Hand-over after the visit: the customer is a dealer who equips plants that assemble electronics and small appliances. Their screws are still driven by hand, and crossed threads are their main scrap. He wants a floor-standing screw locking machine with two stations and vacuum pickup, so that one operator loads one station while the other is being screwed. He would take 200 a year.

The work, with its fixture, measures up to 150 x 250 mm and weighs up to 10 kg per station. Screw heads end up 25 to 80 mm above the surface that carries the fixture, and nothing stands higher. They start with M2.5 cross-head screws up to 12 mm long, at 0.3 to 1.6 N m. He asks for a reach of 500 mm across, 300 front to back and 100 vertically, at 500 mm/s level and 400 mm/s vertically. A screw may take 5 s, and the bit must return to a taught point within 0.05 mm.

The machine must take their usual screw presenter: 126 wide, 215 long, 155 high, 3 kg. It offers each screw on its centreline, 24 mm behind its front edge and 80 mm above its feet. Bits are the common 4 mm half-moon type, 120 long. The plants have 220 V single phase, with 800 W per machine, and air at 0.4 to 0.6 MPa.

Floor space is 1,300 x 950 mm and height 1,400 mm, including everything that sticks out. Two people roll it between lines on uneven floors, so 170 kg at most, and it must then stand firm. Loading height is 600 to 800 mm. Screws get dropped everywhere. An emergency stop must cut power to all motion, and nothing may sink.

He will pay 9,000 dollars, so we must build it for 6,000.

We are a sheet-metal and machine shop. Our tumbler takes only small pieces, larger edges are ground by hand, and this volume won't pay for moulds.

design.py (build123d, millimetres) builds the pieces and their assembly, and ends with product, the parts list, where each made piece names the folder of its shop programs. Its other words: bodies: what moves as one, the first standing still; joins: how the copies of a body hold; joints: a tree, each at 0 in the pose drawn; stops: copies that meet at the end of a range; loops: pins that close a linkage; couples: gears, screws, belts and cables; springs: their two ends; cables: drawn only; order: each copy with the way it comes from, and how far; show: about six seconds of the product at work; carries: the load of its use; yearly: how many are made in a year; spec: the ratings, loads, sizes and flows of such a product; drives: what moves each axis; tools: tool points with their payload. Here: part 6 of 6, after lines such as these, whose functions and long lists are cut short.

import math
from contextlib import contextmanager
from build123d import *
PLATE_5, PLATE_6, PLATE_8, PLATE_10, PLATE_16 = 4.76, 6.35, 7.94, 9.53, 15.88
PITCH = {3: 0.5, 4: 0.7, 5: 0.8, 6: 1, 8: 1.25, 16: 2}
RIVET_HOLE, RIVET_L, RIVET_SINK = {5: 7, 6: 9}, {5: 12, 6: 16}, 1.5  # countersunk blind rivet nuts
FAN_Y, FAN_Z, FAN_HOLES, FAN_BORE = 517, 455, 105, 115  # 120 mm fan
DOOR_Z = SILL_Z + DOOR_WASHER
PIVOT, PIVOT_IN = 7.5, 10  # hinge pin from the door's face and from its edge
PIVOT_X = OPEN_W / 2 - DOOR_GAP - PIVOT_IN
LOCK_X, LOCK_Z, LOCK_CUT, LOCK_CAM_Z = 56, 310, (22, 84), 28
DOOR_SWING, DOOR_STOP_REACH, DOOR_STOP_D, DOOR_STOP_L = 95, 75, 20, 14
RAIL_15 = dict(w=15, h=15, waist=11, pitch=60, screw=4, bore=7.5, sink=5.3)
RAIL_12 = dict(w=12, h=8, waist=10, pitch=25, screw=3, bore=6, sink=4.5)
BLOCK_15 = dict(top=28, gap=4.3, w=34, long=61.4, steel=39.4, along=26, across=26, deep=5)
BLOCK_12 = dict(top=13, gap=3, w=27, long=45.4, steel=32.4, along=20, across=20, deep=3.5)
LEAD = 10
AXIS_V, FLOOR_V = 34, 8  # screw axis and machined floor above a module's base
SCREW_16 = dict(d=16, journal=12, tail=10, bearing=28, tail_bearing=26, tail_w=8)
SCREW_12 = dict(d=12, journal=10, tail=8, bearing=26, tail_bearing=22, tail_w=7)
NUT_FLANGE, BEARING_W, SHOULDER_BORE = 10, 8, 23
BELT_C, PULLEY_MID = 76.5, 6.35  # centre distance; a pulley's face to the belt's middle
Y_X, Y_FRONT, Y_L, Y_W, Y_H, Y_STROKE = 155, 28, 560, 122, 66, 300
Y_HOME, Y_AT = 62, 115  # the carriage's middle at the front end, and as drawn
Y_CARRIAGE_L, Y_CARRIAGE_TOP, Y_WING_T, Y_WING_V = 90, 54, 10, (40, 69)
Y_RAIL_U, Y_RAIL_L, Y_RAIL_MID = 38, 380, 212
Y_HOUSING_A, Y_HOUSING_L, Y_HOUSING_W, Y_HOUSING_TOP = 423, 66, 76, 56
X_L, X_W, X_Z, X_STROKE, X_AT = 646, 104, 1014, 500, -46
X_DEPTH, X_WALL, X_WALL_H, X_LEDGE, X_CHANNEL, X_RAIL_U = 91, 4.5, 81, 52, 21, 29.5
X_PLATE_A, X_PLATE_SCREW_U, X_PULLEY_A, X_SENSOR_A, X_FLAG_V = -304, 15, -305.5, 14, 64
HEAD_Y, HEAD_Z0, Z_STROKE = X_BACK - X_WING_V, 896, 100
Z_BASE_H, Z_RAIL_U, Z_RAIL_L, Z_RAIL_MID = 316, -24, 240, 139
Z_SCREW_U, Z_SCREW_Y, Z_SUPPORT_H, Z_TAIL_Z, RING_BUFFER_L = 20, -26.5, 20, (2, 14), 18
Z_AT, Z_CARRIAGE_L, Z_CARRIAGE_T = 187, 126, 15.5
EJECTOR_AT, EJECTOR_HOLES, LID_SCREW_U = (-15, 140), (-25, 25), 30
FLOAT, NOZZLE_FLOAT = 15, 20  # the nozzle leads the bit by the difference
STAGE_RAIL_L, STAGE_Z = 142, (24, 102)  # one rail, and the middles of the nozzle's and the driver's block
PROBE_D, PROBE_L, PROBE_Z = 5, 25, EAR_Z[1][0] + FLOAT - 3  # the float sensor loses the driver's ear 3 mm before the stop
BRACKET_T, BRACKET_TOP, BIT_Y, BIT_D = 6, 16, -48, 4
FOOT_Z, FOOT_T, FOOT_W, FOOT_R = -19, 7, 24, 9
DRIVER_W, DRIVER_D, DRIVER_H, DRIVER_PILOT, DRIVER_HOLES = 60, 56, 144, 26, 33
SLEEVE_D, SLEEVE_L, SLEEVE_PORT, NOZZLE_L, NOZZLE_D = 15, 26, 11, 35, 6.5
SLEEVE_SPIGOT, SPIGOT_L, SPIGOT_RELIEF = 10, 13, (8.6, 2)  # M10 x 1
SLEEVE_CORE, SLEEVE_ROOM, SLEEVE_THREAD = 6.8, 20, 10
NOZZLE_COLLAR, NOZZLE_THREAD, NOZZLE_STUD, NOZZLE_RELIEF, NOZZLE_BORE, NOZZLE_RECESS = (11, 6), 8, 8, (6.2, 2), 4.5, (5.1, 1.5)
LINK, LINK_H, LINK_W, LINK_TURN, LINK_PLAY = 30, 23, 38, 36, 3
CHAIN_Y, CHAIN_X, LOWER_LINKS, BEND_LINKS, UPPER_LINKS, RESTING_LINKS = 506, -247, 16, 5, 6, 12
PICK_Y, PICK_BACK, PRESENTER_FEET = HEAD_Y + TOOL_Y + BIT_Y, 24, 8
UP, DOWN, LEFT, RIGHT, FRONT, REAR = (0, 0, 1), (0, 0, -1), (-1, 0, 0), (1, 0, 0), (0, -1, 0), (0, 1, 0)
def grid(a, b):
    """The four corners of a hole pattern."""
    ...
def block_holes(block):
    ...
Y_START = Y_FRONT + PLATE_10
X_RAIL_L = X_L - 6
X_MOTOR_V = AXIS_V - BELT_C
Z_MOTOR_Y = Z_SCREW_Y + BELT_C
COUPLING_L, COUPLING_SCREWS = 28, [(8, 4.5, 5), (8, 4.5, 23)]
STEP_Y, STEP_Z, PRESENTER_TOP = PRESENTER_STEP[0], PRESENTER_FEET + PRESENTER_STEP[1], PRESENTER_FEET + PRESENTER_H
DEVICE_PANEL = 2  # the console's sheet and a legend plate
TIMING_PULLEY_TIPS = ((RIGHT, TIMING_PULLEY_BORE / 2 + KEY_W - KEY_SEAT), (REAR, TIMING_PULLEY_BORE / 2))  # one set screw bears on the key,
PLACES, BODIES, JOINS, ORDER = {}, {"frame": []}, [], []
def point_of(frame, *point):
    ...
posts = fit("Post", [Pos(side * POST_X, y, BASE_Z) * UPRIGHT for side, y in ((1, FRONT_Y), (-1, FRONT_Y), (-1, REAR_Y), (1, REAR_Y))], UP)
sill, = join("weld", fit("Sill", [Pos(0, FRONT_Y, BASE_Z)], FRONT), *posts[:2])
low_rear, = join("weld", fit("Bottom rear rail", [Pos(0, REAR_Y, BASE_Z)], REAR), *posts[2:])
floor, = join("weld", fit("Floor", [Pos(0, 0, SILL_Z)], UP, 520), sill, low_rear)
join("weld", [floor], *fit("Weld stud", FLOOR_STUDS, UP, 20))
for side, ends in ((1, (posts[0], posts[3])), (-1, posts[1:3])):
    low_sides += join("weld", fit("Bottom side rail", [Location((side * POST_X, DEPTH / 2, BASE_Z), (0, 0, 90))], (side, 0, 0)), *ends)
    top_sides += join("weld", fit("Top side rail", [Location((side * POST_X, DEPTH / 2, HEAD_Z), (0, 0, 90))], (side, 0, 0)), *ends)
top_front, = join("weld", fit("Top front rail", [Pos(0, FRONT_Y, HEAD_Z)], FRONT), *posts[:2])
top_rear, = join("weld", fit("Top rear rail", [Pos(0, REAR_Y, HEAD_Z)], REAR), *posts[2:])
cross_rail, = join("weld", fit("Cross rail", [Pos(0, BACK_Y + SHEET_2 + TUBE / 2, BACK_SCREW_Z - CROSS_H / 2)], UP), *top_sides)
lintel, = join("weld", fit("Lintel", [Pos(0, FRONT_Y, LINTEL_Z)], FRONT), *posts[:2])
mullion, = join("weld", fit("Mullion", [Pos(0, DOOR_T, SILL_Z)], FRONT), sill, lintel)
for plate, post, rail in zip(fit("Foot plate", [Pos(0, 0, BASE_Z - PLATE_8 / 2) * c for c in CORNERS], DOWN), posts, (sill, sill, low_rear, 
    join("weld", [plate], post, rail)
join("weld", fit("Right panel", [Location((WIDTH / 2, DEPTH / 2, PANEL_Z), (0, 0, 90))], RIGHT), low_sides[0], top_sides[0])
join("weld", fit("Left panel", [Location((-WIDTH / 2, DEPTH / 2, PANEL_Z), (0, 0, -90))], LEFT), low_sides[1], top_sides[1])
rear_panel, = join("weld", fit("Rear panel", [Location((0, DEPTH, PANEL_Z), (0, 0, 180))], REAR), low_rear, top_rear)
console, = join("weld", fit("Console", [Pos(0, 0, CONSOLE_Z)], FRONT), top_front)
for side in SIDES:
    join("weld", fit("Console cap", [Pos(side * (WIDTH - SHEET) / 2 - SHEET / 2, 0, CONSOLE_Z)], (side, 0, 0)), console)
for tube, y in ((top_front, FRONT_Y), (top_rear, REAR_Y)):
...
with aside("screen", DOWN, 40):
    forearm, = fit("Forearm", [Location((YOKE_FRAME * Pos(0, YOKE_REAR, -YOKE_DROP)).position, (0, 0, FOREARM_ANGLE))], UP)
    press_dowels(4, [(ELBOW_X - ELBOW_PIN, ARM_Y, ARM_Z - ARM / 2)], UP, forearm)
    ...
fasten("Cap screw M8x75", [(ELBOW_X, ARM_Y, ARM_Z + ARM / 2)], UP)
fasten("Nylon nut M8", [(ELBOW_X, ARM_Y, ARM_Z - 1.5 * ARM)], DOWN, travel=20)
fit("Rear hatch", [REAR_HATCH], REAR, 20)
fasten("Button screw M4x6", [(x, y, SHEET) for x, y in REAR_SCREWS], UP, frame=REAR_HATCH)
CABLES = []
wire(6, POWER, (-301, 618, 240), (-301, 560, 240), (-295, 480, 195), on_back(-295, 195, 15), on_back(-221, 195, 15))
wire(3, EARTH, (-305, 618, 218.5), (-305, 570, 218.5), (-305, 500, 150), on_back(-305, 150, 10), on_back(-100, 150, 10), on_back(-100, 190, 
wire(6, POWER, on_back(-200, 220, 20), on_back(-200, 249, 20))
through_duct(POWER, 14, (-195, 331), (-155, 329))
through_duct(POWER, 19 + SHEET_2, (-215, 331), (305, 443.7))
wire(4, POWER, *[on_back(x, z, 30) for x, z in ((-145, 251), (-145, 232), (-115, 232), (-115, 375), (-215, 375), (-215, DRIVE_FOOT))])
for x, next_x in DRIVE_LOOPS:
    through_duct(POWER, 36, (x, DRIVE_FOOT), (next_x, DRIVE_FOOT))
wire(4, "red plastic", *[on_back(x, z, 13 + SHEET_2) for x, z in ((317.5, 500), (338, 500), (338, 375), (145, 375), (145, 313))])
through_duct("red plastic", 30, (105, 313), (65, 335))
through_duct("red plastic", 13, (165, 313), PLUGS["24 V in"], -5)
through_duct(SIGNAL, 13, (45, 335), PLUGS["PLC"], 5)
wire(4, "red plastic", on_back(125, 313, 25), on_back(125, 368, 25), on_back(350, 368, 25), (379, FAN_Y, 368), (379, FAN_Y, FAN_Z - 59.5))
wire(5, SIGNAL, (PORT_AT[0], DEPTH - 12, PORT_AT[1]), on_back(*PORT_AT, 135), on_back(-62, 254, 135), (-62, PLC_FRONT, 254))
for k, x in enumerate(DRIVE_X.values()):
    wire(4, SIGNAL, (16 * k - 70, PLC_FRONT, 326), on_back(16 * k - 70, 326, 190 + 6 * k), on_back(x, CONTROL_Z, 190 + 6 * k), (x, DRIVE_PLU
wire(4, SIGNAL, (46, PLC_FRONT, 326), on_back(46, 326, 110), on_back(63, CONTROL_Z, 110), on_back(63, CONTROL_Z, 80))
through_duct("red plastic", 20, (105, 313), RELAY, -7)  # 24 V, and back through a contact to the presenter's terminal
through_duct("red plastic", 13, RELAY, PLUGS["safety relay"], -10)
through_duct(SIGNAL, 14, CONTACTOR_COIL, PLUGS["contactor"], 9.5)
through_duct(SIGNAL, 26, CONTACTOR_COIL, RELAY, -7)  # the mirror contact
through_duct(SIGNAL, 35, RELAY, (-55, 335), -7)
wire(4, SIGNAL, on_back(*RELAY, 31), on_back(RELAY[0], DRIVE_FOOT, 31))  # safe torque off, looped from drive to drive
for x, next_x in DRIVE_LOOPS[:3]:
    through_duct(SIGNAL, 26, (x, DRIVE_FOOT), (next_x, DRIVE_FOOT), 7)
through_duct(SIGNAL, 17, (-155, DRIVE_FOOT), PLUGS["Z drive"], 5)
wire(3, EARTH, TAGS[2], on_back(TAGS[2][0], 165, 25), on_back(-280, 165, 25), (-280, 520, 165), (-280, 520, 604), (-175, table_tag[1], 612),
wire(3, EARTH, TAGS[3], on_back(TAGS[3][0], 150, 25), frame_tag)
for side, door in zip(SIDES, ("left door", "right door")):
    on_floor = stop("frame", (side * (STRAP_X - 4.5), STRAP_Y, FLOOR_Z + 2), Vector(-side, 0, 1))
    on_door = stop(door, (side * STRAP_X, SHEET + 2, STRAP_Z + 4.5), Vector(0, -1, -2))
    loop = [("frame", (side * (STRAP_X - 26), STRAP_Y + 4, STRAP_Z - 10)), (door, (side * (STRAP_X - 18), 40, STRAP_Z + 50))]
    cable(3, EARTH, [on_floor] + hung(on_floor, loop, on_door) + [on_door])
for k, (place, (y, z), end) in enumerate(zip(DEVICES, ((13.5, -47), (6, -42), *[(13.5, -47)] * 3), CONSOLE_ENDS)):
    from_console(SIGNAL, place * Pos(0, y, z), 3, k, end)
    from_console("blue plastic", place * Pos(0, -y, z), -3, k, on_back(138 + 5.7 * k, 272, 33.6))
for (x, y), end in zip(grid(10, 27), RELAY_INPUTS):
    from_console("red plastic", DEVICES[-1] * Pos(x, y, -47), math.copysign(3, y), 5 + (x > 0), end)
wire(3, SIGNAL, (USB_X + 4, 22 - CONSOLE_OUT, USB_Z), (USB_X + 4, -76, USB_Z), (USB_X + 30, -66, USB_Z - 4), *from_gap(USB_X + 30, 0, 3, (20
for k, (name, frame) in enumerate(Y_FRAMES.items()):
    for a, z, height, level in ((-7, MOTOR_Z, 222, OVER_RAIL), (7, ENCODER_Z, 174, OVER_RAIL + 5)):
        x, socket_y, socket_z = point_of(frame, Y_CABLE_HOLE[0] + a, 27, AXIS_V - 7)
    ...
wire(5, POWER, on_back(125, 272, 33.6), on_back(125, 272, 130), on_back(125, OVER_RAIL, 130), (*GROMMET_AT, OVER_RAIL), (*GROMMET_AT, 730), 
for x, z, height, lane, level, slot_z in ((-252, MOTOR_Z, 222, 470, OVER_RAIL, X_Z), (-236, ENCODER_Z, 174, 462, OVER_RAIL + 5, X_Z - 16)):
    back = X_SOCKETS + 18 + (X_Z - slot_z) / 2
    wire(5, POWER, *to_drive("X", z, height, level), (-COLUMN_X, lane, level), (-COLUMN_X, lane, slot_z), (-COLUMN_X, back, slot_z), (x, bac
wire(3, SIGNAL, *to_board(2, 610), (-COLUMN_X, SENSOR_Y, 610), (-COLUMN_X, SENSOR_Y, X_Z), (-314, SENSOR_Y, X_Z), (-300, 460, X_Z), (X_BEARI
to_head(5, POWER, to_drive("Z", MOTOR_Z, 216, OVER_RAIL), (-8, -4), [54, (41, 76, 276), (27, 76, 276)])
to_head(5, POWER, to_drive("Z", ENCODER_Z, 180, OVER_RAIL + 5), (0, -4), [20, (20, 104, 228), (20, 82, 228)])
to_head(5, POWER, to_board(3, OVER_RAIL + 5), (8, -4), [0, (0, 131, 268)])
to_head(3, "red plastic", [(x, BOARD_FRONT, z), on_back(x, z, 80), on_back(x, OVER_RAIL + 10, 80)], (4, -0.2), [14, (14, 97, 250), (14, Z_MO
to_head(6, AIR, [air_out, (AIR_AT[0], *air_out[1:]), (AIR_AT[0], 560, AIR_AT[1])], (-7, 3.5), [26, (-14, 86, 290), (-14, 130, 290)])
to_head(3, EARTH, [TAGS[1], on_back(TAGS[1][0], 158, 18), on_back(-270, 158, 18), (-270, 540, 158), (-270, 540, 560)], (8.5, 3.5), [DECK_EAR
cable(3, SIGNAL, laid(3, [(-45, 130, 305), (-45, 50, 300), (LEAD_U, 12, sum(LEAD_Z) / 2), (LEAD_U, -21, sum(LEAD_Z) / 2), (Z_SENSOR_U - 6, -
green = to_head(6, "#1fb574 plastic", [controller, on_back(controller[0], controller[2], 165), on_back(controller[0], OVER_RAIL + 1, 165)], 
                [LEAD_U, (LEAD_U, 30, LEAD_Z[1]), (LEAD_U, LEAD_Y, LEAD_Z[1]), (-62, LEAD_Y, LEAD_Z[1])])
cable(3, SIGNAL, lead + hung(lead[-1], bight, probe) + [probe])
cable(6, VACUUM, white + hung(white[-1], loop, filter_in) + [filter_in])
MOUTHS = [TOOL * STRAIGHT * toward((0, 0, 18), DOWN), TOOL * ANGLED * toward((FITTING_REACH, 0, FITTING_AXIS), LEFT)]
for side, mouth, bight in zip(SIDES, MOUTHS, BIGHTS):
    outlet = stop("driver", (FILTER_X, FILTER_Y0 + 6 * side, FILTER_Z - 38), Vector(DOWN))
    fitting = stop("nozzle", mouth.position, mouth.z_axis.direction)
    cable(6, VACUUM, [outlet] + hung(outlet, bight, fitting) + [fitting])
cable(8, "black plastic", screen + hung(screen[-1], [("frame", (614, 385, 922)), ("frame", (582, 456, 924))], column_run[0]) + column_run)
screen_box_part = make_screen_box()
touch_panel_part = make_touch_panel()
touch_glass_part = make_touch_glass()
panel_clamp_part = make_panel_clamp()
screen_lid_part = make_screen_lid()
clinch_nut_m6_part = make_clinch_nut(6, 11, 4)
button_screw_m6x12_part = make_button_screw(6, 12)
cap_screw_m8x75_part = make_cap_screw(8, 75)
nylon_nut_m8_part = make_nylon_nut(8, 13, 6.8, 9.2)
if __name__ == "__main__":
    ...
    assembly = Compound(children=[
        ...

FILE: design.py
        PLACES["Screen box"][0] * screen_box_part,  # Screen box-1
        PLACES["Touch panel"][0] * touch_panel_part,  # Touch panel-1
        PLACES["Touch glass"][0] * touch_glass_part,  # Touch glass-1
        *[place * panel_clamp_part for place in PLACES["Panel clamp"]],  # Panel clamp
        PLACES["Screen lid"][0] * screen_lid_part,  # Screen lid-1
        *[place * clinch_nut_m6_part for place in PLACES["Clinch nut M6"]],  # Clinch nut M6
        *[place * button_screw_m6x12_part for place in PLACES["Button screw M6x12"]],  # Button screw M6x12
        PLACES["Cap screw M8x75"][0] * cap_screw_m8x75_part,  # Cap screw M8x75-1
        PLACES["Nylon nut M8"][0] * nylon_nut_m8_part,  # Nylon nut M8-1
    ])


# ---------------------------------------------------------------- product
STRUCTURAL, THIN_STEEL, EXTRUDED, MILLED = "mild steel S235", "steel DC01", "aluminium 6063-T6", "aluminium 6061-T6"
GREY, ANODISED = "#c9cdcd paint", "aluminium"


def made(folder, material, finish, **more):
    return {"folder": folder, "material": material, "finish": finish, **more}


def standard(name):
    return {"bought": name}


def bought(name, material, finish, grams, threads=None):
    return {"bought": name, "material": material, "finish": finish, "grams": grams, **({"threads": threads} if threads else {})}


def bore(d, pitch, start, way, length, male=False):
    return {"male": male, "d": d, "pitch": pitch, "from": list(start), "to": [s + w * length for s, w in zip(start, way)]}


def stud(d, pitch, start, way, length):
    return bore(d, pitch, start, way, length, True)


def block_threads(rail, block):
    return [bore(rail["screw"], PITCH[rail["screw"]], (x, y, block["top"]), DOWN, block["deep"]) for x, y in block_holes(block)]


PIECES = {
    "Post": made("post", STRUCTURAL, GREY),
    "Sill": made("sill", STRUCTURAL, GREY),
    "Bottom rear rail": made("bottom_rear_rail", STRUCTURAL, GREY),
    "Floor": made("floor", THIN_STEEL, GREY),
    "Weld stud": bought("weld stud M4 x 10, ISO 13918 PT", "steel", "bright steel", 1, [stud(4, 0.7, (0, 0, 1), UP, 9)]),
    "Bottom side rail": made("bottom_side_rail", STRUCTURAL, GREY),
    "Top side rail": made("top_side_rail", STRUCTURAL, GREY),
    "Top front rail": made("top_front_rail", STRUCTURAL, GREY),
    "Top rear rail": made("top_rear_rail", STRUCTURAL, GREY),
    "Cross rail": made("cross_rail", STRUCTURAL, GREY),
    "Lintel": made("lintel", STRUCTURAL, GREY),
    "Mullion": made("mullion", STRUCTURAL, GREY),
    "Foot plate": made("foot_plate", STRUCTURAL, GREY),
    "Right panel": made("right_panel", THIN_STEEL, GREY),
    "Left panel": made("left_panel", THIN_STEEL, GREY),
    "Rear panel": made("rear_panel", THIN_STEEL, GREY),
    "Rear hatch": made("rear_hatch", THIN_STEEL, GREY),
    "Console": made("console", THIN_STEEL, GREY),
    "Console cap": made("console_cap", THIN_STEEL, GREY),
    "Rivet nut M5": bought("blind rivet nut M5, countersunk head, steel", "steel", "zinc steel", 2, [bore(5, PITCH[5], (0, 0, -RIVET_L[5]), UP, 0.6 * RIVET_L[5])]),
    "Earth tag": bought("ring terminal M4", "copper", "tin", 0.5),
    "Nut M4": standard("ISO4032 M4"),
    "Castor plate": bought("low swivel castor with brake, 63 x 38 nylon, 120 kg", "steel", "black paint", 120),
    "Castor fork": bought("low swivel castor with brake, 63 x 38 nylon, 120 kg", "steel", "black paint", 240),
    "Castor wheel": bought("low swivel castor with brake, 63 x 38 nylon, 120 kg", "PA6", "black plastic", 120),
    "Button screw M6x10": standard("ISO7380 M6x10"),
    "Foot pad": bought("levelling foot 84, M16 x 87", "rubber", "#f2660f rubber", 70),
    "Foot dish": bought("levelling foot 84, M16 x 87", "steel", "chrome", 190),
    "Foot stem": bought("levelling foot 84, M16 x 87", "steel", "#c9a27a paint", 220, [stud(16, 2, (0, 0, 59), UP, 61)]),
    "Thin nut M16": standard("ISO4035 M16"),
    "Fan": bought("axial fan 120 x 38, 24 V 7 W, tapped frame", "aluminium", "black paint", 420, [bore(4, 0.7, (x, y, 0), UP, 5) for x, y in grid(FAN_HOLES, FAN_HOLES)]),
    "Fan guard": bought("wire finger guard 120", "steel", "chrome", 45),
    "Button screw M4x8": standard("ISO7380 M4x8"),
    "Mains inlet": {"bought": "IEC appliance inlet with switch and fuse, C14, 10 A, screwed", "material": "pa6", "finish": "black plastic", "grams": 28},
    "Mains switch": {"bought": "IEC appliance inlet with switch and fuse, C14, 10 A, screwed", "material": "pc", "finish": "red plastic", "grams": 1.5},
    "Countersunk screw M3x8": standard("ISO10642 M3x8"),
    "Nut M3": standard("ISO4032 M3"),
    "Serial socket": bought("circular panel socket 16, 4 pins, for RS-232", "zinc", "nickel", 10, [stud(16, 1, (0, 0, 0), DOWN, 12)]),
    "Socket nut": bought("circular panel socket 16, 4 pins, for RS-232", "zinc", "nickel", 2, [bore(16, 1, (0, 0, 0), UP, 3)]),
    "Clinch nut M4": standard("CLINCH M4"),
    "Air regulator": bought("air filter regulator G1/4 with gauge and bracket, 0.4 to 0.6 MPa", "aluminium", "black paint", 260),
    "Button screw M4x6": standard("ISO7380 M4x6"),
    "Small grommet": bought("rubber grommet 16 x 10 x 1.5", "rubber", "black rubber", 1),
    "Legend plate": bought("legend plate 48 for 22 mm devices", "PVC", "#f6d80a plastic", 1),
    "Selector barrel": bought("selector switch 22 mm, 2 positions, maintained, 1 NO, 24 V", "zinc", "chrome", 28, [stud(22, 1.5, (0, 0, 0), DOWN, 14)]),
    "Selector handle": bought("selector switch 22 mm, 2 positions, maintained, 1 NO, 24 V", "PA6", "black plastic", 8),
    "Selector nut": bought("selector switch 22 mm, 2 positions, maintained, 1 NO, 24 V", "PA6", "grey plastic", 2, [bore(22, 1.5, (0, 0, -DEVICE_PANEL), DOWN, 5)]),
    "Selector contacts": bought("selector switch 22 mm, 2 positions, maintained, 1 NO, 24 V", "PA6", "grey plastic", 20),
    "Buzzer": bought("flashing buzzer 22 mm, 24 V", "PC", "#b3141e plastic", 20, [stud(22, 1.5, (0, 0, 0), DOWN, 42)]),
    "Buzzer nut": bought("flashing buzzer 22 mm, 24 V", "PA6", "black plastic", 3, [bore(22, 1.5, (0, 0, 0), UP, 6)]),
    "Button barrel": bought("push button 22 mm, momentary, flush, 1 NO, 24 V", "zinc", "chrome", 28, [stud(22, 1.5, (0, 0, 0), DOWN, 14)]),
    "Start cap": bought("push button 22 mm, momentary, flush, 1 NO, 24 V", "PC", "#12c2b0 plastic", 3),
    "Button nut": bought("push button 22 mm, momentary, flush, 1 NO, 24 V", "PA6", "grey plastic", 2, [bore(22, 1.5, (0, 0, -DEVICE_PANEL), DOWN, 5)]),
    "Button contacts": bought("push button 22 mm, momentary, flush, 1 NO, 24 V", "PA6", "grey plastic", 20),
    "Reset cap": bought("push button 22 mm, momentary, flush, 1 NO, 24 V", "PC", "#f8dc4a plastic", 3),
    "Stop barrel": bought("emergency stop button 22 mm, 40 mm head, twist release, 2 NC, 24 V", "zinc", "chrome", 28, [stud(22, 1.5, (0, 0, 0), DOWN, 14)]),
    "Stop mushroom": bought("emergency stop button 22 mm, 40 mm head, twist release, 2 NC, 24 V", "PA6", "#f0323c plastic", 16),
    "Stop nut": bought("emergency stop button 22 mm, 40 mm head, twist release, 2 NC, 24 V", "PA6", "grey plastic", 2, [bore(22, 1.5, (0, 0, -DEVICE_PANEL), DOWN, 5)]),
    "Stop contacts": bought("emergency stop button 22 mm, 40 mm head, twist release, 2 NC, 24 V", "PA6", "grey plastic", 28),
    "USB socket": bought("snap-in USB A panel socket", "plastic", "#3a4450 plastic", 8),
    "Console floor": made("console_floor", THIN_STEEL, GREY),
    "Door stop": bought("nylon stop 20 x 14 with M6 stud", "PA6", "grey plastic", 8, [stud(6, 1, (0, 0, 0), DOWN, 10)]),
    "Nylon nut M6": standard("ISO7040 M6"),
    "Tapping screw 4.2x9.5": standard("TAPPING 4.2x9.5"),
    "Door magnet": bought("pot magnet 16 with M4 stud, 18 N", "steel", "nickel", 24, [stud(4, 0.7, (0, 0, 0), DOWN, 6)]),
    "Nylon washer M6": standard("NYLON M6"),
    "Left door": made("left_door", THIN_STEEL, GREY),
    "Door tongue": made("door_tongue", THIN_STEEL, GREY),
    "Right door": made("right_door", THIN_STEEL, GREY),
    "Pivot screw": bought("shoulder screw 6 x 4, M5", "steel", "black steel", 4, [stud(5, 0.8, (0, 0, -4), DOWN, 12)]),
    "Lock housing": bought("flush cabinet lock with lift-out handle, 30 x 100", "zinc", "#c4c7c8 paint", 130),
    "Lock clamp": bought("flush cabinet lock with lift-out handle, 30 x 100", "steel", "zinc steel", 25),
    "Lock cam": bought("flush cabinet lock with lift-out handle, 30 x 100", "steel", "zinc steel", 30),
    "Backplate": made("backplate", "galvanised steel DX51D", "zinc steel"),
    "Standoff M3x10": standard("STANDOFF M3x10"),
    "Interface board": made("interface_board", "FR4", "green plastic"),
    "Button screw M3x6": standard("ISO7380 M3x6"),
    "Supply plate": made("supply_plate", "galvanised steel DX51D", "zinc steel"),
    "Power supply": {"bought": "enclosed power supply 24 V 150 W, 6.5 A, 159 x 97 x 30", "material": "aluminium", "finish": "aluminium", "grams": 480, "threads": [{"male": False, "d": 3, "pitch": 0.5, "from": [-58.5, -38.5, 0.0], "to": [-58.5, -38.5, 2.0]}, {"male": False, "d": 3, "pitch": 0.5, "from": [-58.5, 38.5, 0.0], "to": [-58.5, 38.5, 2.0]}, {"male": False, "d": 3, "pitch": 0.5, "from": [58.5, -38.5, 0.0], "to": [58.5, -38.5, 2.0]}, {"male": False, "d": 3, "pitch": 0.5, "from": [58.5, 38.5, 0.0], "to": [58.5, 38.5, 2.0]}]},
    "Power supply cover": {"bought": "enclosed power supply 24 V 150 W, 6.5 A, 159 x 97 x 30", "material": "pc", "finish": "clear", "grams": 2.0},
    "Washer M3": standard("ISO7089 M3"),
    "Button screw M3x4": standard("ISO7380 M3x4"),
    "Servo drive": bought("servo drive 100 W, 220 V, 0.9 A, 2.8 A peak, pulse input, safe torque off, brake output", "plastic and aluminium", "#33363b plastic", 850),
    "Driver controller": bought("screwdriver controller 220 V, 48 V 150 W, with torque and angle monitor", "steel", "#33363b paint", 1100),
    "Cap screw M4x8": standard("ISO4762 M4x8"),
    "Mains filter": bought("mains filter 250 V 10 A", "steel", "zinc steel", 200),
    "Top-hat rail": bought("top-hat rail 35 x 7.5", "steel", "zinc steel", 140),
    "Wiring duct": bought("slotted wiring duct 30 x 40, 560 long", "PVC", "grey plastic", 150),
    "Breaker": bought("circuit breaker 2 poles, C10, 230 V", "PA6", "white plastic", 220),
    "Contactor": bought("contactor 9 A with mirror contact, coil 24 V 3 W", "PA6", "#55595e plastic", 350),
    "Safety relay": bought("safety relay 24 V 2 W, two channels, monitored reset, 2 NO and 2 NO delayed by 0.3 s", "PA6", "#f6d80a plastic", 170),
    "PLC": bought("PLC 24 V 8 W, 24 inputs, 16 outputs, 4 pulse axes, RS-232", "ABS", "#33363b plastic", 600),
    "Terminal row": bought("terminal blocks 2.5 mm2, 14 ways, 24 A", "PA6", "grey plastic", 130),
    "Button screw M5x12": standard("ISO7380 M5x12"),
    "Table shim": bought("shim ring 6 x 12 x 0.5, steel, DIN 988", "steel", "bright steel", 0.3),
    "Table": made("table", STRUCTURAL, "nickel"),
    "Dowel 6x12": standard("ISO2338 6x12"),
    "Diamond pin": bought("diamond dowel pin 6 m6 x 12, hardened and ground", "steel", "ground steel", 2.2),
    "Slot edging": bought("rubber grommet strip for 8 mm plate, 180 long", "rubber", "black rubber", 4),
    "Left column": made("left_column", EXTRUDED, ANODISED),
    "Right column": made("right_column", EXTRUDED, ANODISED),
    "Cap screw M8x30": standard("ISO4762 M8x30"),
    "Table duct": bought("slotted wiring duct 30 x 40, 100 long", "PVC", "grey plastic", 27),
    "Countersunk screw M5x20": standard("ISO10642 M5x20"),
    "Table grommet": bought("slit rubber grommet 20 x 6 x 8", "rubber", "black rubber", 5),
    "Y body": made("y_body", EXTRUDED, ANODISED),
    "Button screw M6x16": standard("ISO7380 M6x16"),
    "Y rail": bought(f"profile rail and carriage 15, standard, {Y_RAIL_L} long, 11.4 kN", "bearing steel", "ground steel", 550),
    "Cap screw M4x16": standard("ISO4762 M4x16"),
    "Y block": bought(f"profile rail and carriage 15, standard, {Y_RAIL_L} long, 11.4 kN", "bearing steel", "ground steel", 180, block_threads(RAIL_15, BLOCK_15)),
    "Y ball screw": bought(f"ball screw and nut 16 x 10, thread {Y_SCREW_L} long", "bearing steel", "bright steel", 640, [stud(SCREW_16["journal"], 1, (0, 0, -2 * BEARING_W), DOWN, 10)]),
    "Y ball nut": bought(f"ball screw and nut 16 x 10, thread {Y_SCREW_L} long", "bearing steel", "grey steel", 241),
    "Y carriage": made("y_carriage", MILLED, ANODISED),
    "Sensor flag": made("sensor_flag", THIN_STEEL, "zinc steel"),
    "Y buffer": bought("polyurethane buffer 15 x 15 with M4 stud", "polyurethane rubber", "#c8a030 plastic", 4, [stud(4, 0.7, (0, 0, 0), DOWN, 6)]),
    "Stud buffer": bought("polyurethane buffer 10 x 8 with M4 stud", "polyurethane rubber", "#c8a030 plastic", 2, [stud(4, 0.7, (0, 0, 0), DOWN, 6)]),
    "Cap screw M5x20": standard("ISO4762 M5x20"),
    "Bearing 6000 inner": standard("BEARING 6000"),
    "Bearing 6000 outer": standard("BEARING 6000"),
    "Circlip 10": bought("external circlip 10 x 1", "spring steel", "black steel", 0.3),
    "Y tail block": made("y_tail_block", MILLED, ANODISED),
    "Y drive housing": made("y_drive_housing", MILLED, ANODISED),
    "Bearing 7001 inner": bought("sealed angular contact ball bearing 7001, 12 x 28 x 8", "bearing steel", "ground steel", 6),
    "Bearing 7001 outer": bought("sealed angular contact ball bearing 7001, 12 x 28 x 8", "bearing steel", "ground steel", 15),
    "Bearing retainer": made("bearing_retainer", STRUCTURAL, "zinc steel"),
    "Button screw M3x10": standard("ISO7380 M3x10"),
    "Home sensor": bought("slotted photo sensor 24 V, NPN", "plastic", "black plastic", 4),
    "Button screw M3x8": standard("ISO7380 M3x8"),
    "Lock nut M12": bought("self-locking bearing lock nut M12 x 1", "steel", "black steel", 10, [bore(12, 1, (0, 0, 0), UP, 8)]),
    "Coupling": bought("clamping disc coupling 25 x 28, bores 8, 1.5 N m", "aluminium", "aluminium", 28, [bore(3, 0.5, (x, -0.5, z), FRONT, 8) for x, _, z in COUPLING_SCREWS]),
    "Y servo": bought("AC servo motor 100 W, 220 V, 0.32 N m, 3000 rpm, with encoder", "aluminium and laminated steel", "black paint", 330),
    "Y servo rotor": bought("AC servo motor 100 W, 220 V, 0.32 N m, 3000 rpm, with encoder", "steel", "ground steel", 85),
    "Y servo encoder": bought("AC servo motor 100 W, 220 V, 0.32 N m, 3000 rpm, with encoder", "plastic", "black plastic", 45),
    "Cap screw M3x10": standard("ISO4762 M3x10"),
    "Cap screw M4x10": standard("ISO4762 M4x10"),
    "Cap screw M5x25": standard("ISO4762 M5x25"),
    "Y end plate": made("y_end_plate", MILLED, ANODISED),
    "Tapped buffer": bought("polyurethane buffer 15 x 15, tapped M4", "polyurethane rubber", "#c8a030 plastic", 4, [bore(4, 0.7, (0, 0, 0), UP, 6)]),
    "Cap screw M4x12": standard("ISO4762 M4x12"),
    "Y cover": made("y_cover", EXTRUDED, ANODISED),
    "Countersunk screw M3x10": standard("ISO10642 M3x10"),
    "X body": made("x_body", EXTRUDED, ANODISED),
    "Dowel 4x12": standard("ISO2338 4x12"),
    "X motor plate": made("x_motor_plate", MILLED, ANODISED),
    "Cap screw M5x16": standard("ISO4762 M5x16"),
    "X ball screw": bought(f"ball screw and nut 16 x 10, thread {X_SCREW_L} long", "bearing steel", "bright steel", 890, [stud(SCREW_16["journal"], 1, (0, 0, -2 * BEARING_W), DOWN, 10)]),
    "X ball nut": bought(f"ball screw and nut 16 x 10, thread {X_SCREW_L} long", "bearing steel", "grey steel", 241),
    "X nut block": made("x_nut_block", MILLED, ANODISED),
    "Button screw M5x20": standard("ISO7380 M5x20"),
    "X tail block": made("x_tail_block", MILLED, ANODISED),
    "X bearing block": made("x_bearing_block", MILLED, ANODISED),
    "Parallel key": bought("parallel key DIN6885 A 3 x 3 x 10, steel C45", "steel", "bright steel", 0.7),
    "Pulley": bought("timing pulley HTD 3M, 24 teeth, 9 mm belt, bore 8 with keyway, no hub", "aluminium 6061", "aluminium", 11, [bore(4, 0.7, (x * tip, y * tip, PULLEY_MID), (x, y, 0), 4) for (x, y, _), tip in TIMING_PULLEY_TIPS]),
    "Pulley set screws": bought("timing pulley HTD 3M, 24 teeth, 9 mm belt, bore 8 with keyway, no hub", "steel 45H", "black steel", 0.48, [stud(4, 0.7, (x * tip, y * tip, PULLEY_MID), (x, y, 0), 3) for (x, y, _), tip in TIMING_PULLEY_TIPS]),
    "X servo": bought("AC servo motor 100 W, 220 V, 0.32 N m, 3000 rpm, with encoder", "aluminium and laminated steel", "black paint", 330),
    "X servo rotor": bought("AC servo motor 100 W, 220 V, 0.32 N m, 3000 rpm, with encoder", "steel", "ground steel", 85),
    "X servo encoder": bought("AC servo motor 100 W, 220 V, 0.32 N m, 3000 rpm, with encoder", "plastic", "black plastic", 45),
    "Button screw M4x20": standard("ISO7380 M4x20"),
    "Cap screw M4x20": standard("ISO4762 M4x20"),
    "Nylon nut M4": standard("ISO10511 M4"),
    "Belt": {"bought": "timing belt round-tooth 3 mm, 9 wide, endless, 225 long, 75 teeth", "material": "rubber", "finish": "black rubber", "grams": 4.4, "flexible": True},
    "X belt guard": made("x_belt_guard", THIN_STEEL, GREY),
    "X rail": bought(f"profile rail and carriage 15, standard, {X_RAIL_L} long, 11.4 kN", "bearing steel", "ground steel", 930),
    "X block": bought(f"profile rail and carriage 15, standard, {X_RAIL_L} long, 11.4 kN", "bearing steel", "ground steel", 180, block_threads(RAIL_15, BLOCK_15)),
    "X carriage": made("x_carriage", MILLED, ANODISED),
    "X buffer": bought("polyurethane buffer 18 x 18 with M5 stud", "polyurethane rubber", "#c8a030 plastic", 7, [stud(5, 0.8, (0, 0, 0), DOWN, 7.5)]),
    "Cap screw M6x16": standard("ISO4762 M6x16"),
    "Cap screw M6x20": standard("ISO4762 M6x20"),
    "Open column cap": bought("profile end cap 38 x 110 with cable entry", "PA6", "#c9cdcd plastic", 8),
    "Column cap": bought("profile end cap 38 x 110", "PA6", "#c9cdcd plastic", 10),
    "Column grommet": bought("rubber grommet 9 x 6 x 4", "rubber", "black rubber", 0.3),
    "Slot grommet": bought("slit oval rubber grommet 20 x 44 x 15", "rubber", "black rubber", 5),
    "X cover": made("x_cover", EXTRUDED, ANODISED),
    "Chain tray": made("chain_tray", THIN_STEEL, GREY),
    "Z base": made("z_base", MILLED, ANODISED),
    "Cap screw M4x14": standard("ISO4762 M4x14"),
    "Z rail": bought(f"profile rail and carriage 15, standard, {Z_RAIL_L} long, 11.4 kN", "bearing steel", "ground steel", 350),
    "Z block": bought(f"profile rail and carriage 15, standard, {Z_RAIL_L} long, 11.4 kN", "bearing steel", "ground steel", 180, block_threads(RAIL_15, BLOCK_15)),
    "Z ball screw": bought(f"ball screw and nut 12 x 10, thread {Z_SCREW_L} long", "bearing steel", "bright steel", 270, [stud(SCREW_12["journal"], 1, (0, 0, -2 * BEARING_W), DOWN, 6.5)]),
    "Z ball nut": bought(f"ball screw and nut 12 x 10, thread {Z_SCREW_L} long", "bearing steel", "grey steel", 130),
    "Z carriage": made("z_carriage", MILLED, ANODISED),
    "Z nut plate": made("z_nut_plate", MILLED, ANODISED),
    "Bearing 608 inner": standard("BEARING 608"),
    "Bearing 608 outer": standard("BEARING 608"),
    "Circlip 8": bought("external circlip 8 x 1", "spring steel", "black steel", 0.3),
    "Z tail block": made("z_tail_block", MILLED, ANODISED),
    "Z bearing block": made("z_bearing_block", MILLED, ANODISED),
    "Ring buffer": bought("polyurethane ring buffer 22 x 14 x 18", "polyurethane rubber", "#c8a030 plastic", 5),
    "Bearing 7000 inner": bought("sealed angular contact ball bearing 7000, 10 x 26 x 8", "bearing steel", "ground steel", 6),
    "Bearing 7000 outer": bought("sealed angular contact ball bearing 7000, 10 x 26 x 8", "bearing steel", "ground steel", 15),
    "Lock nut M10": bought("self-locking bearing lock nut M10 x 1", "steel", "black steel", 6, [bore(10, 1, (0, 0, 0), UP, 6)]),
    "Z deck": made("z_deck", MILLED, ANODISED),
    "Z servo": bought("AC servo motor 100 W, 220 V, 0.32 N m, 3000 rpm, with encoder and 24 V power-off brake", "aluminium and laminated steel", "black paint", 330),
    "Z servo rotor": bought("AC servo motor 100 W, 220 V, 0.32 N m, 3000 rpm, with encoder and 24 V power-off brake", "steel", "ground steel", 85),
    "Z servo encoder": bought("AC servo motor 100 W, 220 V, 0.32 N m, 3000 rpm, with encoder and 24 V power-off brake", "plastic", "black plastic", 45),
    "Z servo brake": bought("AC servo motor 100 W, 220 V, 0.32 N m, 3000 rpm, with encoder and 24 V power-off brake", "steel", "grey steel", 200),
    "Ejector": bought("vacuum ejector with 24 V 1 W valve and vacuum switch", "plastic", "#d8d8d0 plastic", 110, [bore(4, 0.7, (x, 0, 0), DOWN, 10) for x in EJECTOR_HOLES]),
    "Slot shutter": made("slot_shutter", THIN_STEEL, GREY),
    "Head front": made("head_front", THIN_STEEL, GREY),
    "Clinch nut M3": standard("CLINCH M3"),
    "Head left side": made("head_left_side", THIN_STEEL, GREY),
    "Head right side": made("head_right_side", THIN_STEEL, GREY),
    "Chain shelf": made("chain_shelf", THIN_STEEL, GREY),
    "Window grommet": bought("rubber grommet strip for 1.5 mm sheet, 110 long", "rubber", "black rubber", 1.5),
    "Head grommet": bought("slit rubber grommet 14 x 10 x 1.5", "rubber", "black rubber", 0.8),
    "Head lid": made("head_lid", THIN_STEEL, GREY),
    "Head hatch": made("head_hatch", THIN_STEEL, GREY),
    "Tool plate": made("tool_plate", MILLED, ANODISED),
    "Rest pad": bought("polyurethane stop pad 8 x 3 with M3 stud", "polyurethane rubber", "#c8a030 plastic", 0.5, [stud(3, 0.5, (0, 0, 0), DOWN, 4.5)]),
    "Stop bar": made("stop_bar", MILLED, ANODISED),
    "Float rail": bought(f"profile rail and carriage miniature 12, long, {STAGE_RAIL_L} long, 3.72 kN", "bearing steel", "ground steel", 92),
    "Cap screw M3x8": standard("ISO4762 M3x8"),
    "Float block": bought(f"profile rail and carriage miniature 12, long, {STAGE_RAIL_L} long, 3.72 kN", "bearing steel", "ground steel", 54, block_threads(RAIL_12, BLOCK_12)),
    "Nozzle bracket": made("nozzle_bracket", MILLED, ANODISED),
    "Cap screw M3x6": standard("ISO4762 M3x6"),
    "Nozzle spring": made("nozzle_spring", "spring steel", "bright steel"),
    "Driver bracket": made("driver_bracket", MILLED, ANODISED),
    "Float spring": made("float_spring", "spring steel", "bright steel"),
    "Float sensor": bought("inductive proximity sensor M5 x 0.5, 25 long, 24 V, NPN, range 1.5", "stainless steel", "stainless steel", 4, [stud(PROBE_D, 0.5, (0, 0, 0), UP, PROBE_L)]),
    "Thin nut M5x0.5": standard("ISO4035 M5x0.5"),
    "Driver gear head": bought("electric screwdriver with brushless gear motor, 0.3 to 1.6 N m, 1000 rpm, 48 V 150 W", "steel", "black paint", 260, [bore(4, 0.7, (x, y, 0), UP, 10) for x, y in grid(DRIVER_HOLES, DRIVER_HOLES)]),

    "Driver motor": bought("electric screwdriver with brushless gear motor, 0.3 to 1.6 N m, 1000 rpm, 48 V 150 W", "aluminium", "#0c9be0 paint", 620),
    "Driver cap": bought("electric screwdriver with brushless gear motor, 0.3 to 1.6 N m, 1000 rpm, 48 V 150 W", "plastic", "black plastic", 16),
    "Driver socket": bought("electric screwdriver with brushless gear motor, 0.3 to 1.6 N m, 1000 rpm, 48 V 150 W", "zinc", "nickel", 20),
    "Driver plug": bought("electric screwdriver with brushless gear motor, 0.3 to 1.6 N m, 1000 rpm, 48 V 150 W", "plastic", "black plastic", 14),
    "Driver spindle": bought("electric screwdriver with brushless gear motor, 0.3 to 1.6 N m, 1000 rpm, 48 V 150 W", "steel", "bright steel", 70),
    "Bit": bought("cross bit PH1, 4 x 120, neck 3 x 40", "hardened tool steel", "bright steel", 10),
    "Vacuum sleeve": made("vacuum_sleeve", "brass C360", "nickel", threads=[bore(NOZZLE_THREAD, 1.25, (0, 0, -SLEEVE_L), UP, SLEEVE_THREAD), stud(SLEEVE_SPIGOT, 1, (0, 0, SPIGOT_L), DOWN, SPIGOT_L - SPIGOT_RELIEF[1])]),
    "Nozzle": made("nozzle", "stainless steel 420", "stainless steel", threads=[stud(NOZZLE_THREAD, 1.25, (0, 0, NOZZLE_STUD), DOWN, NOZZLE_STUD - NOZZLE_RELIEF[1])]),
    "Push-in fitting": bought("push-in fitting M5 for 6 mm tube", "brass", "nickel", 6, [stud(5, 0.8, (0, 0, 0), DOWN, 3)]),
    "Push-in elbow": bought("miniature push-in elbow M5 for 6 mm tube, swivelling", "brass", "nickel", 6, [stud(5, 0.8, (0, 0, 0), DOWN, 3)]),
    "Thin nut M10x1": standard("ISO4035 M10x1"),
    "Vacuum filter": bought("in-line vacuum filter with Y outlet, for 6 mm tube", "PC", "white plastic", 12),
    "Chain fixed end": bought("cable chain 18 x 25, radius 48, with snap-open crossbars and end brackets", "PA6-GF30", "#2c2b31 plastic", 11),
    "Chain link": bought("cable chain 18 x 25, radius 48, with snap-open crossbars and end brackets", "PA6-GF30", "#2c2b31 plastic", 11),
    "Chain moving end": bought("cable chain 18 x 25, radius 48, with snap-open crossbars and end brackets", "PA6-GF30", "#2c2b31 plastic", 11),
    "Cable clamp": bought("cable clamp for a bundle of 23 x 16, M3", "PA6", "black plastic", 2),
    "Cable tie": {**bought("cable tie 3.6 x 140, nylon, 180 N", "PA66", "black plastic", 0.7), "flexible": True},
    "Stand base": made("stand_base", MILLED, ANODISED),
    "Threaded rod M6x100": standard("ROD M6x100"),
    "Nut M6": standard("ISO4032 M6"),
    "Stand plate": made("stand_plate", MILLED, ANODISED),
    "End clip": made("end_clip", "stainless steel 304", "stainless steel"),
    "Side clip": made("side_clip", "stainless steel 304", "stainless steel"),
    "Presenter case": bought("screw presenter with indexing disc, M1 to M5, 24 V 10 W", "steel", "#252c42 paint", 2700),
    "Presenter display": bought("screw presenter with indexing disc, M1 to M5, 24 V 10 W", "plastic", "#2f6fb0 plastic", 20),
    "Presenter escapement": bought("screw presenter with indexing disc, M1 to M5, 24 V 10 W", "stainless steel", "stainless steel", 260),
    "Presenter button": bought("screw presenter with indexing disc, M1 to M5, 24 V 10 W", "steel", "chrome", 0.9),
    "Set screw M3x5": standard("ISO4026 M3x5"),
    "Set screw M3x4": standard("ISO4026 M3x4"),
    "Rivet nut M6": bought("blind rivet nut M6, countersunk head, steel", "steel", "zinc steel", 4.5, [bore(6, PITCH[6], (0, 0, -RIVET_L[6]), UP, 0.6 * RIVET_L[6])]),
    "Arm plate": made("arm_plate", MILLED, ANODISED),
    "Upper arm": made("upper_arm", MILLED, ANODISED),
    "Countersunk screw M6x20": standard("ISO10642 M6x20"),
    "Cap screw M6x25": standard("ISO4762 M6x25"),
    "Forearm": made("forearm", MILLED, ANODISED),
    "Yoke": made("yoke", STRUCTURAL, GREY),
    "Screen box": made("screen_box", THIN_STEEL, GREY),
    "Touch panel": bought("touchscreen HMI 7 inch, 800 x 480, 24 V 10 W", "ABS", "black plastic", 520),
    "Touch glass": bought("touchscreen HMI 7 inch, 800 x 480, 24 V 10 W", "glass", "#e6dcae plastic", 60),
    "Panel clamp": bought("touchscreen HMI 7 inch, 800 x 480, 24 V 10 W", "PA6", "black plastic", 4),
    "Screen lid": made("screen_lid", THIN_STEEL, GREY),
    "Clinch nut M6": standard("CLINCH M6"),
    "Button screw M6x12": standard("ISO7380 M6x12"),
    "Cap screw M8x75": standard("ISO4762 M8x75"),
    "Nylon nut M8": standard("ISO7040 M8"),
}


def joint(name, kind, on, moves, at, axis, **more):
    return {"name": name, "type": kind, "on": on, "moves": moves, "at": at, "axis": list(axis), **more}


def screw_couple(axis, screw, nut):
    return {"follows": f"{axis} screw", "drive": axis, "ratio": -360 / LEAD, "between": [screw, nut], "unit": True}


def servo_drive(axis, case, rotor, efficiency, speed, **more):
    newtons_per_newton_metre = 2000 * math.pi * efficiency / LEAD
    return {"joint": axis, "by": [case, rotor], "rated": round(0.32 * newtons_per_newton_metre), "peak": round(0.95 * newtons_per_newton_metre), "speed": speed, **more}


BIT_TIP = point_of(TOOL, 0, BIT_Y, FOOT_Z - SLEEVE_L - NOZZLE_L)
CHAIN_JOINTS = range(RESTING_LINKS, len(LINKS) - 1)
JOINTS = [
    joint("X", "slide", "frame", "head", point_of(X_CARRIAGE, 0, 0, X_LEDGE), RIGHT, range=[-X_STROKE / 2 - X_AT, X_STROKE / 2 - X_AT]),
    joint("Z", "slide", "head", "Z carriage", point_of(HEAD_FRAME, Z_RAIL_U, -PLATE_10, Z_AT), UP, range=[-Z_STROKE, 0]),
    joint("float", "slide", "Z carriage", "driver", point_of(TOOL, 0, 0, STAGE_Z[1]), UP, range=[0, FLOAT]),
    joint("spindle", "hinge", "driver", "spindle", BIT_TIP, DOWN),
    joint("nozzle", "slide", "Z carriage", "nozzle", point_of(TOOL, 0, 0, STAGE_Z[0]), UP, range=[0, NOZZLE_FLOAT]),
    *[joint(name, "slide", "frame", f"{name} carriage", point_of(frame, Y_AT, 0, FLOOR_V), REAR, range=[Y_HOME - Y_AT, Y_HOME + Y_STROKE - Y_AT]) for name, frame in Y_FRAMES.items()],
    *[joint(f"{name} screw", "hinge", "frame", f"{name} screw", point_of(frame, Y_HOUSING_A, 0, AXIS_V), REAR) for name, frame in Y_FRAMES.items()],
    joint("X screw", "hinge", "frame", "X screw", point_of(X_FRAME, X_SHOULDER, 0, AXIS_V), RIGHT),
    joint("X rotor", "hinge", "frame", "X rotor", point_of(X_FRAME, X_PLATE_A, 0, X_MOTOR_V), RIGHT),
    joint("Z screw", "hinge", "head", "Z screw", point_of(HEAD_FRAME, Z_SCREW_U, Z_SCREW_Y, Z_SHOULDER), UP),
    joint("Z rotor", "hinge", "head", "Z rotor", point_of(HEAD_FRAME, Z_SCREW_U, Z_MOTOR_Y, Z_BASE_H), UP),
    joint("left door", "hinge", "frame", "left door", [-PIVOT_X, PIVOT, DOOR_Z], DOWN, range=[0, DOOR_SWING], after={"lock": 90, "right door": DOOR_SWING}, holds_by=["Door magnet-1", "Left door-1"]),
    joint("right door", "hinge", "frame", "right door", [PIVOT_X, PIVOT, DOOR_Z], UP, range=[0, DOOR_SWING], after={"lock": 90}, holds_by=["Lock cam-1", "Mullion-1"]),
    joint("lock", "hinge", "right door", "lock cam", [LOCK_X, 0, LOCK_Z + LOCK_CAM_Z], FRONT, range=[0, 90], holds_by=["Lock cam-1", "Lock housing-1"]),
    *[joint(f"chain {k + 1}", "hinge", LINK_BODIES[k - 1], LINK_BODIES[k], point_of(LINKS[k], 0, 0, 0), FRONT, limp=True,
            range=[-LINK_PLAY * (k > RESTING_LINKS) - link_bends(0)[k], LINK_TURN + LINK_PLAY - link_bends(0)[k]]) for k in CHAIN_JOINTS],
]


def traverse(start, end, **also):
    count = math.ceil(abs(end - start) / (LINK / 2))
    steps = []
    for k in range(1, count + 1):
        x = start + (end - start) * k / count
        chain_moves = {f"chain {n + 1}": round(link_bends(x)[n] - link_bends(0)[n], 3) for n in CHAIN_JOINTS}
        others = {name: a + (b - a) * k / count for name, (a, b) in also.items()}
        steps.append({"move": {"X": x, **chain_moves, **others}, "seconds": abs(end - start) / count / 300, "steady": True})
    return steps


def pick():
    """The nozzle takes a screw from the presenter's pocket."""
    return [{"move": {"Z": STAND_TOP + STEP_Z + 4.5 - BIT_TIP[2]}, "seconds": 0.3}, {"move": {"Z": 0}, "seconds": 0.3}]


def tighten(turns):
    return [{"move": {"Z": -65}, "seconds": 0.4}, {"move": {"Z": -80, "nozzle": 10, "float": 5, "spindle": 360 * turns}, "seconds": 0.6, "steady": True},
            {"move": {"Z": 0, "nozzle": 0, "float": 0}, "seconds": 0.4}]


OVER_PRESENTER, OVER_Y1, OVER_Y2, UNDER_BIT = -X_AT, -Y_X - X_AT, Y_X - X_AT, PICK_Y - Y_START - Y_AT
SHOW = [*traverse(0, OVER_PRESENTER), *pick(), *traverse(OVER_PRESENTER, OVER_Y1, Y1=(0, UNDER_BIT + 30)), *tighten(5),
        *traverse(OVER_Y1, OVER_PRESENTER, Y1=(UNDER_BIT + 30, Y_HOME - Y_AT)), *pick(), *traverse(OVER_PRESENTER, OVER_Y2, Y2=(0, UNDER_BIT + 30)), *tighten(10),
        *traverse(OVER_Y2, 0, Y1=(Y_HOME - Y_AT, 0), Y2=(UNDER_BIT + 30, 0))]

VACUUM_WAYS = [{"of": "air", "bar": 0.8, "in": [*BIT_TIP[:2], BIT_TIP[2] + 2], "out": point_of(mouth, 0, 0, 4)} for mouth in MOUTHS]

product = {
    "name": "Floor-standing vacuum screw locking machine",
    "yearly": 200,
    "pieces": PIECES,
    "bodies": BODIES,
    "joins": JOINS,
    "joints": JOINTS,
    "stops": [
        *FLOAT_STOPS,
        *[{"joint": name, "at": DOOR_SWING, "between": [door, post]} for name, door, post in zip(("left door", "right door"), ("Left door-1", "Right door-1"), door_stops)],
    ],
    "loops": [{"between": [LINK_BODIES[-2], "head"], "at": point_of(LINKS[-1], 0, 0, 0), "axis": list(FRONT)}],
    "couples": [
        screw_couple("X", "X ball screw-1", "X ball nut-1"),
        screw_couple("Z", "Z ball screw-1", "Z ball nut-1"),
        screw_couple("Y1", "Y ball screw-1", "Y ball nut-1"),
        screw_couple("Y2", "Y ball screw-2", "Y ball nut-2"),
        {"follows": "X rotor", "drive": "X screw", "between": [x_motor_pulley, x_screw_pulley], "belt": x_belt},
        {"follows": "Z rotor", "drive": "Z screw", "between": [z_motor_pulley, z_screw_pulley], "belt": z_belt},
    ],
    "drives": [
        servo_drive("X", "X servo-1", "X servo rotor-1", 0.85, 500),
        servo_drive("Z", "Z servo-1", "Z servo rotor-1", 0.85, 400, brake=True),
        servo_drive("Y1", "Y servo-1", "Y servo rotor-1", 0.9, 500),
        servo_drive("Y2", "Y servo-2", "Y servo rotor-2", 0.9, 500),
        {"joint": "spindle", "by": ["Driver gear head-1", "Driver spindle-1"], "rated": 1, "peak": 1.6, "speed": 6000},
    ],
    "tools": [
        {"on": "Nozzle-1", "at": BIT_TIP, "payload_kg": 0.01},
        *[{"on": f"Y carriage-{k + 1}", "at": point_of(frame, Y_AT, 0, Y_WING_V[1]), "payload_kg": 10} for k, frame in enumerate(Y_FRAMES.values())],
    ],
    "springs": SPRINGS,
    "carries": [{"on": [f"Y carriage-{k}"], "newtons": 150} for k in (1, 2)],
    "cables": CABLES,
    "order": ORDER,
    "show": SHOW,
    "spec": {
        "grams": 150000,
        "volts": 220,
        "watts": 800,
        "flows": VACUUM_WAYS,
        "loads": [{"on": "Bit-1", "newtons": 75, "way": list(UP)}],
    },
}
